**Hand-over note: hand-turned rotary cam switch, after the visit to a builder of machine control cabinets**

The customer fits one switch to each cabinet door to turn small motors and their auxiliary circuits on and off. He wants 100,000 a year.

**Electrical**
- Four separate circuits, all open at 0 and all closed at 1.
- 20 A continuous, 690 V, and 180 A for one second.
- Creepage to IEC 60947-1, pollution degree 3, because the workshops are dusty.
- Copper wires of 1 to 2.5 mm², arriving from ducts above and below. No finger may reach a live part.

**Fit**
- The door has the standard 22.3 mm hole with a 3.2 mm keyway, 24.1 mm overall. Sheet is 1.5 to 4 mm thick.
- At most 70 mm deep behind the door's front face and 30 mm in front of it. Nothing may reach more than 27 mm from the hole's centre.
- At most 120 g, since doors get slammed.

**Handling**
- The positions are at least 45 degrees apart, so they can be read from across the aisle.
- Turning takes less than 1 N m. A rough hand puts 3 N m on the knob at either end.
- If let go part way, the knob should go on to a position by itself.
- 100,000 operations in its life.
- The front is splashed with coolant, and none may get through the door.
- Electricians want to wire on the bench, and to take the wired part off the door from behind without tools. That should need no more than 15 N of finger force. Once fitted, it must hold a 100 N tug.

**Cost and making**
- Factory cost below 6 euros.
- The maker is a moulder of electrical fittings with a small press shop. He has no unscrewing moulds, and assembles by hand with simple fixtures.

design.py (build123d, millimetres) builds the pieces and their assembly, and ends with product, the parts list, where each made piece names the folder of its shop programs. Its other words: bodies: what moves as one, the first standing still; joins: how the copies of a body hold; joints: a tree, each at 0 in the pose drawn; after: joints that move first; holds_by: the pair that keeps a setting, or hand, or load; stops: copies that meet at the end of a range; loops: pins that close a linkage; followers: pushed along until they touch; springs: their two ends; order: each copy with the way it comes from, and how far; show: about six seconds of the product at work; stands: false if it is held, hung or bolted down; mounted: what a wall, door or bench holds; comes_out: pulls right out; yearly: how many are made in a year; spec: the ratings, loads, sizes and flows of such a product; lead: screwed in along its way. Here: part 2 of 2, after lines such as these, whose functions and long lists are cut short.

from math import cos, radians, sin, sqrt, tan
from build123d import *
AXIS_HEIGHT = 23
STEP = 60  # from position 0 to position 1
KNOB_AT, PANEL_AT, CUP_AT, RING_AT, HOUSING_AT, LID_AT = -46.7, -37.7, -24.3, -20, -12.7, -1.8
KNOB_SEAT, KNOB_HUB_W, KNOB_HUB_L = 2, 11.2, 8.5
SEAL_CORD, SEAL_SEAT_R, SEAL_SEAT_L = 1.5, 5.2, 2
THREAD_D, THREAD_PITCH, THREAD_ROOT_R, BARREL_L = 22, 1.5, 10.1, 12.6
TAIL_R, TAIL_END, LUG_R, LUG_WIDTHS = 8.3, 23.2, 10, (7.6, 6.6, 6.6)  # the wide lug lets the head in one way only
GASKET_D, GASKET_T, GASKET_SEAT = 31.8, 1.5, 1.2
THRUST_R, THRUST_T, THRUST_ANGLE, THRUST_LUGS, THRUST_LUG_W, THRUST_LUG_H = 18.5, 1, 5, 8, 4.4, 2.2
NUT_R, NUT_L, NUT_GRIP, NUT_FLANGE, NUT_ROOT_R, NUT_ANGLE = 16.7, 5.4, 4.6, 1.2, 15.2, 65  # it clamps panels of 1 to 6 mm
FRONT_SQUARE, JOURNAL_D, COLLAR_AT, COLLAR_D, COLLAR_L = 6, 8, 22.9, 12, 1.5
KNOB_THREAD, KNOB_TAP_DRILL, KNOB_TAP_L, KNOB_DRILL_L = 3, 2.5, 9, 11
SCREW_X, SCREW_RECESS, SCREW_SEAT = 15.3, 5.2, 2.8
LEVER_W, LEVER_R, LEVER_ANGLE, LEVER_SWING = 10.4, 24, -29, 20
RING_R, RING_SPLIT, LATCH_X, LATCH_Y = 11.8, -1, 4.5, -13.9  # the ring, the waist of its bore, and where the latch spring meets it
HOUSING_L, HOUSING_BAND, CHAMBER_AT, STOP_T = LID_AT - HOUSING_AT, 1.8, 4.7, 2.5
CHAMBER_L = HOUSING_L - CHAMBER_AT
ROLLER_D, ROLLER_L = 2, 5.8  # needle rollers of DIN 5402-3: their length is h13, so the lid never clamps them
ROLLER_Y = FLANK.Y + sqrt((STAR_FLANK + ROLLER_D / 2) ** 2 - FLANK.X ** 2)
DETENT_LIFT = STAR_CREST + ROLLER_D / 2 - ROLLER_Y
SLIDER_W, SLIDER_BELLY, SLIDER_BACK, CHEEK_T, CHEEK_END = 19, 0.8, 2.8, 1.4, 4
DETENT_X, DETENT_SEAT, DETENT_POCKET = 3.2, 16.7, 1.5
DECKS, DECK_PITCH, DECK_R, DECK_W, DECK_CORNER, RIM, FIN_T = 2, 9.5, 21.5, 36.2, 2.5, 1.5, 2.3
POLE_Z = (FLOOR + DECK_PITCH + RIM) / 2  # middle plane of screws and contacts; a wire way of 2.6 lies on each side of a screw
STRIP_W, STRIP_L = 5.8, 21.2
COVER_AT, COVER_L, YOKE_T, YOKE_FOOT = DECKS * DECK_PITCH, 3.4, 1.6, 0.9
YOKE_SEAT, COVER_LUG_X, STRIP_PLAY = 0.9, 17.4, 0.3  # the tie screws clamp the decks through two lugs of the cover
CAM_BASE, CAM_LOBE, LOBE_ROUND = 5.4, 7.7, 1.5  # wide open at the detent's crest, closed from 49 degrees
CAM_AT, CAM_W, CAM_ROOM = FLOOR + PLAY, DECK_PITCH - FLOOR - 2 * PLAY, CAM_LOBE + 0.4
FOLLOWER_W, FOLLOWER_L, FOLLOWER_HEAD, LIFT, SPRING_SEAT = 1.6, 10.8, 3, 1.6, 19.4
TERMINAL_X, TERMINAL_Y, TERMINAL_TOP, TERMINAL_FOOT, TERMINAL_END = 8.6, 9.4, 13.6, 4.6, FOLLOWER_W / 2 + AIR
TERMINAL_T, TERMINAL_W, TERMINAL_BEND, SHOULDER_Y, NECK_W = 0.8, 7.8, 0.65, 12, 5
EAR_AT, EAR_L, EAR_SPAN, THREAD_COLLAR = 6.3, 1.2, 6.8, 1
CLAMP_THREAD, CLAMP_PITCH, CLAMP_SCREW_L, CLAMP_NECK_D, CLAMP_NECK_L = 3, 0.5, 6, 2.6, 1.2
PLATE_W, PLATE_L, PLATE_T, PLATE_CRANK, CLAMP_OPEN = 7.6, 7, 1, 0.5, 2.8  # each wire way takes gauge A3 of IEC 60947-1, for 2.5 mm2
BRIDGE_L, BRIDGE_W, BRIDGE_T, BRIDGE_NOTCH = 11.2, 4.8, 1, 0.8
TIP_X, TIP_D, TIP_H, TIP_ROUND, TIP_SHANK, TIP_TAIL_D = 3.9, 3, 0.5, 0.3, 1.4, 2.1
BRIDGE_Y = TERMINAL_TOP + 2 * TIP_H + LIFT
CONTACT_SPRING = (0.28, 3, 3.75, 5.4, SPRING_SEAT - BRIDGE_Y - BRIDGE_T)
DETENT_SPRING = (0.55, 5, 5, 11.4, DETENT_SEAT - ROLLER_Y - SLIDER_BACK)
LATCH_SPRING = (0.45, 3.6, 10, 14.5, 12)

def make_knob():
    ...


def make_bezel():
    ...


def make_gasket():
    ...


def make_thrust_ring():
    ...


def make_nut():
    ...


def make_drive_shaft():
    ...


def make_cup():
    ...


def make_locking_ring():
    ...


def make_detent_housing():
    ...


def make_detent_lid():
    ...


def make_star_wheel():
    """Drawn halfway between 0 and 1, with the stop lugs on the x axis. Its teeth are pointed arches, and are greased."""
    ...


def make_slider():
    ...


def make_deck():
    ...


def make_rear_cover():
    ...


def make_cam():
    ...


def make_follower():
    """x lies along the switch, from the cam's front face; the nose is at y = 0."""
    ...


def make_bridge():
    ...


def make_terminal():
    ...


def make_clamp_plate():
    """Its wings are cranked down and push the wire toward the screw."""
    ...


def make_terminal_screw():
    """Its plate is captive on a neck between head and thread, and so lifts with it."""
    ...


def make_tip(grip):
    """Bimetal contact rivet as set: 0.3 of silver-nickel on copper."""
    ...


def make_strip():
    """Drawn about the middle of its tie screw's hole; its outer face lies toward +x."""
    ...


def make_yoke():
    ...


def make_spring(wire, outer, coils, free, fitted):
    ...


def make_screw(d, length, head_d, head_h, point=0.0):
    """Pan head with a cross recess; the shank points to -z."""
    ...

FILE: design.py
def make_roller():
    with BuildPart() as roller:
        Cylinder(ROLLER_D / 2, ROLLER_L)
        chamfer(roller.edges().filter_by(GeomType.CIRCLE), 0.2)
    return roller.part


def make_o_ring():
    """Greased, so that the detent can turn the shaft home; the grease is free of silicone, which would foul the contacts."""
    with BuildPart() as ring:
        Torus((JOURNAL_D + SEAL_CORD) / 2, SEAL_CORD / 2)
    return ring.part

def at(station, angle=0):
    """A place on the switch's axis."""
    return Plane((0, station, AXIS_HEIGHT), x_dir=(-1, 0, 0), z_dir=(0, 1, 0)).location * Rot(0, 0, angle)


OUTWARD, INWARD, FORWARD = Rot(-90, 0, 0), Rot(90, 0, 0), Rot(180, 0, 0)
DECK_STATIONS = [i * DECK_PITCH for i in range(DECKS)]
POLES = [at(z, angle) for z in DECK_STATIONS for angle in (0, 180)]
CORNERS = [pole * Pos(0, 0, POLE_Z) * Rot(0, turn, 0) for pole in POLES for turn in (0, 180)]
TERMINALS = [corner * Pos(TERMINAL_X, TERMINAL_Y, 0) * Rot(0, -90, 0) for corner in CORNERS]
DETENTS = [at(HOUSING_AT + CHAMBER_AT + CHAMBER_L / 2, angle) * Pos(0, ROLLER_Y, 0) for angle in (0, 180)]
CONTACT_SPRINGS = [corner * Pos(TIP_X, BRIDGE_Y + BRIDGE_T, 0) * OUTWARD for corner in CORNERS]
DETENT_SPRINGS = [detent * Pos(x, SLIDER_BACK, 0) * OUTWARD for detent in DETENTS for x in (DETENT_X, -DETENT_X)]
LATCH = at(RING_AT) * Pos(LATCH_X, LATCH_Y, 0) * Rot(0, -90, 0)
SIDES = [Rot(0, 0, angle) * Pos(SCREW_X, 0, 0) for angle in (0, 180)]

if __name__ == "__main__":
    deck, cam, follower, bridge, terminal, plate = make_deck(), make_cam(), make_follower(), make_bridge(), make_terminal(), make_clamp_plate()
    fixed_tip, moving_tip, slider, roller, strip = make_tip(TERMINAL_T), make_tip(BRIDGE_T), make_slider(), make_roller(), make_strip()
    contact_spring, detent_spring = make_spring(*CONTACT_SPRING), make_spring(*DETENT_SPRING)
    terminal_screw = make_terminal_screw()
    coupling_screw, tie_screw = make_screw(2.2, 9.5, 4.2, 1.8, 1.8), make_screw(2.2, 30, 4.2, 1.8, 1.8)
    assembly = Compound(children=[
        at(KNOB_AT) * make_knob(),  # Knob-1
        at(KNOB_AT - KNOB_SEAT) * FORWARD * make_screw(KNOB_THREAD, 10, 5.6, 2.4),  # Knob screw-1
        at(KNOB_AT) * make_drive_shaft(),  # Drive shaft-1
        at(KNOB_AT + COLLAR_AT - SEAL_SEAT_L / 2) * make_o_ring(),  # O-ring-1
        at(PANEL_AT) * make_bezel(),  # Bezel-1
        at(PANEL_AT - GASKET_SEAT) * make_gasket(),  # Panel gasket-1
        at(PANEL_AT, THRUST_ANGLE) * make_thrust_ring(),  # Thrust ring-1
        at(PANEL_AT + THRUST_T, NUT_ANGLE) * make_nut(),  # Ring nut-1
        at(CUP_AT) * make_cup(),  # Coupling cup-1
        at(RING_AT) * make_locking_ring(),  # Locking ring-1
        LATCH * make_spring(*LATCH_SPRING),  # Latch spring-1
        *[at(CUP_AT + SCREW_SEAT) * side * FORWARD * coupling_screw for side in SIDES],  # Coupling screw
        at(HOUSING_AT) * make_detent_housing(),  # Detent housing-1
        at(HOUSING_AT + CHAMBER_AT, -STEP / 2) * make_star_wheel(),  # Star wheel-1
        *[place * slider for place in DETENTS],  # Slider
        *[place * roller for place in DETENTS],  # Roller
        *[place * detent_spring for place in DETENT_SPRINGS],  # Detent spring
        at(LID_AT) * make_detent_lid(),  # Detent lid-1
        *[at(z) * deck for z in DECK_STATIONS],  # Deck
        *[at(z) * cam for z in DECK_STATIONS],  # Cam
        *[pole * Pos(0, CAM_LOBE, CAM_AT) * Rot(0, -90, 0) * follower for pole in POLES],  # Follower
        *[pole * Pos(0, BRIDGE_Y, POLE_Z) * OUTWARD * bridge for pole in POLES],  # Bridge
        *[corner * Pos(TIP_X, BRIDGE_Y, 0) * OUTWARD * moving_tip for corner in CORNERS],  # Moving tip
        *[place * contact_spring for place in CONTACT_SPRINGS],  # Contact spring
        *[place * terminal for place in TERMINALS],  # Terminal
        *[corner * Pos(TIP_X, TERMINAL_TOP, 0) * INWARD * fixed_tip for corner in CORNERS],  # Fixed tip
        *[place * FORWARD * plate for place in TERMINALS],  # Clamp plate
        *[place * FORWARD * Pos(0, 0, PLATE_CRANK + PLATE_T) * terminal_screw for place in TERMINALS],  # Terminal screw
        at(COVER_AT) * make_rear_cover(),  # Rear cover-1
        *[at(STRIP_L / 2) * side * strip for side in SIDES],  # Number strip
        at(COVER_AT + COVER_L) * make_yoke(),  # Yoke-1
        *[at(COVER_AT + COVER_L + YOKE_SEAT) * side * tie_screw for side in SIDES],  # Tie screw
    ])


def made(folder, material, finish, **more):
    return {"folder": folder, "material": material, "finish": finish, **more}


def point(place, z=0):
    return list((place * Pos(0, 0, z)).position)


def put(copy, way, travel=40):
    return {"put": [copy], "from": way, "travel": travel}


def group(name, steps, way, travel=40):
    return [{"group": name, "steps": steps}, put("@" + name, way, travel)]


def outward(n):
    """Odd contacts and sliders lie above the axis, even ones below."""
    return [0, 0, 1 if n % 2 else -1]


def pair(piece, n):
    return [f"{piece}-{2 * n - 1}", f"{piece}-{2 * n}"]


def detent_steps(n):
    return group(f"slider {n}", [{"put": [f"Slider-{n}"]}, put(f"Roller-{n}", REAR, 10),
                                 {"put": pair("Detent spring", n), "from": outward(n), "travel": 10}], REAR)


def sideways(i):
    """From a terminal toward its screwdriver opening."""
    return list((TERMINALS[i - 1] * Pos(0, 0, -1)).position - TERMINALS[i - 1].position)


def terminal_steps(i):
    return group(f"terminal {i}", [{"put": [f"Terminal-{i}"]}, put(f"Fixed tip-{i}", outward((i + 1) // 2), 5),
                                   {"put": [f"Terminal screw-{i}", f"Clamp plate-{i}"], "from": sideways(i), "travel": 10}], REAR)


def contact_steps(n):
    return group(f"contact {n}", [{"put": [f"Bridge-{n}"]}, {"put": pair("Moving tip", n), "from": outward(n + 1), "travel": 5},
                                  put(f"Follower-{n}", FRONT, 10), {"put": pair("Contact spring", n), "from": outward(n), "travel": 5}], REAR)


def deck_steps(k):
    return [put(f"Deck-{k}", REAR), put(f"Cam-{k}", REAR), *[step for i in range(4 * k - 3, 4 * k + 1) for step in terminal_steps(i)],
            *contact_steps(2 * k - 1), *contact_steps(2 * k)]


FRONT, REAR, CENTRE = [0, -1, 0], [0, 1, 0], [0, 0, AXIS_HEIGHT]
NUT_RUN = 360 * (TAIL_END - THRUST_T) / THREAD_PITCH  # degrees, until the nut is off the barrel
SCREW_RUN = 360 * CLAMP_OPEN / CLAMP_PITCH  # degrees, until the plate meets the deck and the screw stays captive
CONTACTS, CLAMPS, SLIDERS = range(1, len(POLES) + 1), range(1, len(TERMINALS) + 1), (1, 2)
BLOCK = {"Coupling cup": 1, "Coupling screw": 2, "Latch spring": 1, "Detent housing": 1, "Detent spring": 4, "Detent lid": 1, "Deck": DECKS,
         "Rear cover": 1, "Number strip": 2, "Yoke": 1, "Tie screw": 2,
         **dict.fromkeys(("Terminal", "Fixed tip", "Contact spring"), len(TERMINALS))}  # what comes off the head
BLACK, BLUE = "#262628 plastic", "#4a78cc plastic"
SEMS = {"bought": "SEMS terminal screw M3x6 with captive self-lifting clamp plate", "finish": "zinc steel", "material": "steel"}
RIVET = {"finish": "silver", "material": "copper", "set": True}

product = {
    "name": "Rotary cam switch, 20 A, two decks, single-hole mount",
    "yearly": 100000,
    "pieces": {
        "Knob": made("knob", "PA6-GF30", BLACK),
        "Drive shaft": made("drive_shaft", "zinc", "zinc"),
        "Bezel": made("bezel", "PA6-GF30", BLACK),
        "Panel gasket": made("gasket", "rubber NBR", "black rubber"),
        "Thrust ring": made("thrust_ring", "PA6-GF30", BLACK),
        "Ring nut": made("nut", "PA6-GF30", BLACK),
        "Coupling cup": made("cup", "PA6-GF30", BLACK),
        "Locking ring": made("locking_ring", "acetal (POM)", "#c42a38 plastic"),
        "Latch spring": made("latch_spring", "spring steel", "steel"),
        "Detent housing": made("detent_housing", "PA6-GF30", BLACK),
        "Detent lid": made("detent_lid", "PA6-GF30", BLACK),
        "Star wheel": made("star_wheel", "PA6-GF30", "white plastic"),
        "Slider": made("slider", "acetal (POM)", "white plastic"),
        "Detent spring": made("detent_spring", "spring steel", "steel"),
        "Deck": made("deck", "PA6 V0", BLUE),
        "Rear cover": made("rear_cover", "PA6 V0", BLUE),
        "Cam": made("cam", "PA6 V0", "white plastic"),
        "Follower": made("follower", "PBT-GF30 V0", "white plastic"),
        "Bridge": made("bridge", "copper", "copper"),
        "Contact spring": made("contact_spring", "spring steel", "steel"),
        "Terminal": made("terminal", "brass C260", "brass", threads=[
            {"male": False, "d": CLAMP_THREAD, "pitch": CLAMP_PITCH, "from": [0, 0, 0], "to": [0, 0, TERMINAL_T + THREAD_COLLAR]}]),
        "Number strip": made("strip", "PA6 V0", BLACK),
        "Yoke": made("yoke", "PA6-GF30 V0", BLACK),
        "Knob screw": {"bought": "ISO7045 M3x10 with locking patch"},
        "Coupling screw": {"bought": "TAPPING 2.2x9.5"},
        "Tie screw": {"bought": "TAPPING 2.2x30"},
        "Terminal screw": {**SEMS, "threads": [
            {"male": True, "d": CLAMP_THREAD, "pitch": CLAMP_PITCH, "from": [0, 0, -CLAMP_NECK_L], "to": [0, 0, -CLAMP_SCREW_L]}]},
        "Clamp plate": SEMS,
        "Moving tip": {"bought": "bimetal contact rivet 3 x 0.5, shank 1.4 x 2.1, AgNi10 0.3 on copper", **RIVET},
        "Fixed tip": {"bought": "bimetal contact rivet 3 x 0.5, shank 1.4 x 1.9, AgNi10 0.3 on copper", **RIVET},
        "Roller": {"bought": "hardened and ground needle roller DIN 5402-3 2x5.8", "finish": "steel", "material": "bearing steel 100Cr6"},
        "O-ring": {"bought": "ORING 8x1.5"},
    },

    "bodies": {
        "head": ["Bezel-1", "O-ring-1", "Panel gasket-1", "Thrust ring-1"],
        "knob": ["Knob-1", "Knob screw-1", "Drive shaft-1"],
        "block": [f"{piece}-{i + 1}" for piece, count in BLOCK.items() for i in range(count)],
        "rotor": ["Star wheel-1", "Cam-1", "Cam-2"],  # each plug has 0.9 degrees of backlash a side
        "ring": ["Locking ring-1"],
        "nut": ["Ring nut-1"],
        **{f"slider {n}": [f"Slider-{n}", f"Roller-{n}"] for n in SLIDERS},  # the roller turns in its seat
        **{f"bridge {n}": [f"Follower-{n}", f"Bridge-{n}", *pair("Moving tip", n)] for n in CONTACTS},  # the bridge rocks in its slot
        **{f"screw {i}": [f"Terminal screw-{i}"] for i in CLAMPS},
        **{f"plate {i}": [f"Clamp plate-{i}"] for i in CLAMPS},
    },
    "joins": [*[[tip, f"Bridge-{n}", "stake"] for n in CONTACTS for tip in pair("Moving tip", n)],
              *[[f"Fixed tip-{i}", f"Terminal-{i}", "stake"] for i in CLAMPS]],
    "joints": [
        {"name": "knob", "type": "hinge", "on": "head", "moves": "knob", "at": point(at(CUP_AT), -6), "axis": REAR, "range": [0, STEP],
         "holds_by": ["Roller-1", "Star wheel-1"]},
        # The body pulls off the head as one, and its wheel off the shaft; with the body off, the knob turns freely
        *[{"name": name, "type": "slide", "on": on, "moves": moves, "at": point(at(z)), "axis": REAR, "range": [0, 20], "comes_out": True,
           "after": {"lever": -LEVER_SWING}} for name, on, moves, z in (("release", "head", "block", CUP_AT), ("square", "knob", "rotor", HOUSING_AT))],
        {"name": "lever", "type": "hinge", "on": "block", "moves": "ring", "at": point(at(RING_AT)), "axis": REAR, "range": [-LEVER_SWING, 0]},
        {"name": "nut", "type": "screw", "on": "head", "moves": "nut", "at": point(at(PANEL_AT)), "axis": REAR, "pitch": THREAD_PITCH,
         "range": [0, NUT_RUN], "comes_out": True, "after": {"lever": -LEVER_SWING, "release": 20}},
        *[{"name": f"detent {n}", "type": "slide", "on": "block", "moves": f"slider {n}", "at": point(DETENTS[n - 1]), "axis": outward(n),
           "range": [0, DETENT_LIFT]} for n in SLIDERS],  # only springs back the sliders; nothing stops them at the crest
        *[{"name": f"contact {n}", "type": "slide", "on": "block", "moves": f"bridge {n}", "at": point(POLES[n - 1], POLE_Z), "axis": outward(n),
           "range": [-LIFT, 0]} for n in CONTACTS],
        *[{"name": f"terminal {i}", "type": "screw", "on": "block", "moves": f"screw {i}", "at": point(TERMINALS[i - 1]), "axis": sideways(i),
           "pitch": CLAMP_PITCH, "range": [0, SCREW_RUN]} for i in CLAMPS],
        *[{"name": f"clamp {i}", "type": "slide", "on": "block", "moves": f"plate {i}", "at": point(TERMINALS[i - 1]), "axis": sideways(i),
           "range": [0, CLAMP_OPEN]} for i in CLAMPS],
    ],
    "stops": [
        *[{"joint": "knob", "at": angle, "between": ["Star wheel-1", "Detent housing-1"]} for angle in (0, STEP)],
        {"joint": "lever", "at": -LEVER_SWING, "between": ["Locking ring-1", "Coupling cup-1"]},
        {"joint": "lever", "at": 0, "between": ["Locking ring-1", "Bezel-1"]},
        {"joint": "nut", "at": 0, "between": ["Ring nut-1", "Thrust ring-1"]},
        *[{"joint": f"contact {n}", "at": -LIFT, "between": [f"Moving tip-{2 * n}", f"Fixed tip-{2 * n}"]} for n in CONTACTS],
        *[{"joint": f"terminal {i}", "at": end, "between": [f"Clamp plate-{i}", other]} for i in CLAMPS
          for end, other in ((0, f"Terminal-{i}"), (SCREW_RUN, f"Deck-{(i + 3) // 4}"))],
    ],
    "loops": [{"between": ["block", "rotor"], "at": CENTRE, "axis": REAR},
              *[{"between": [f"screw {i}", f"plate {i}"], "at": point(TERMINALS[i - 1], -PLATE_T), "axis": sideways(i)} for i in CLAMPS]],
    "followers": [*[{"joint": f"detent {n}", "between": [f"Roller-{n}", "Star wheel-1"], "toward": -1} for n in SLIDERS],
                  *[{"joint": f"contact {n}", "between": [f"Follower-{n}", f"Cam-{(n + 1) // 2}"], "toward": -1} for n in CONTACTS]],
    "springs": [
        {"copy": "Latch spring-1", "from": ["ring", point(LATCH)], "to": ["block", point(LATCH, LATCH_SPRING[4])]},
        *[{"copy": f"Detent spring-{i + 1}", "from": [f"slider {i // 2 + 1}", point(place)], "to": ["block", point(place, DETENT_SPRING[4])]}
          for i, place in enumerate(DETENT_SPRINGS)],
        *[{"copy": f"Contact spring-{i + 1}", "from": [f"bridge {i // 2 + 1}", point(place)], "to": ["block", point(place, CONTACT_SPRING[4])]}
          for i, place in enumerate(CONTACT_SPRINGS)],
    ],
    "order": [  # the springs are held pressed together while sliders and contacts go in
        {"put": ["Detent housing-1"]}, put("Star wheel-1", REAR), *detent_steps(1), *detent_steps(2), put("Detent lid-1", REAR),
        *deck_steps(1), *deck_steps(2), put("Rear cover-1", REAR), put("Number strip-1", [-1, 0, 0], 10), put("Number strip-2", [1, 0, 0], 10),
        put("Yoke-1", REAR), {"put": pair("Tie screw", 1), "from": REAR, "travel": 40},
        *group("coupling", [{"put": ["Locking ring-1"]}, put("Latch spring-1", [1, 0, 0], 15), put("Coupling cup-1", FRONT)], FRONT),
        {"put": pair("Coupling screw", 1), "from": FRONT, "travel": 20},
        # As the head goes in, its lugs swing the locking ring aside and the spring snaps it back
        *group("head", [{"put": ["Bezel-1"]}, put("O-ring-1", REAR), put("Drive shaft-1", REAR, 50), put("Knob-1", FRONT), put("Knob screw-1", FRONT),
                        put("Panel gasket-1", REAR), put("Thrust ring-1", REAR),
                        {**put("Ring nut-1", REAR, TAIL_END), "lead": THREAD_PITCH, "at": CENTRE}], FRONT),
    ],
    "show": [{"move": {"knob": STEP}, "seconds": 1.2}, {"move": {"knob": 0}, "seconds": 1}, {"move": {"lever": -LEVER_SWING}, "seconds": 0.6},
             {"move": {"release": 20}, "seconds": 0.9}, {"move": {"release": 0}, "seconds": 0.9}, {"move": {"lever": 0}, "seconds": 0.4},
             {"move": {"knob": STEP}, "seconds": 1}],
    "stands": False,
    "mounted": ["Bezel-1"],
    "spec": {"volts": 690, "mates": [["Bezel-1", "M22x1.5"]],  # 20 A a pole; the fuse belongs to the installation
             "work": [{"drive": "knob", "by": "hand", "out": "contact 1", "travel": LIFT}],
             "loads": [{"joint": "knob", "newton_metres": 3}, {"on": "Rear cover-1", "newtons": 100, "way": REAR}]},
}
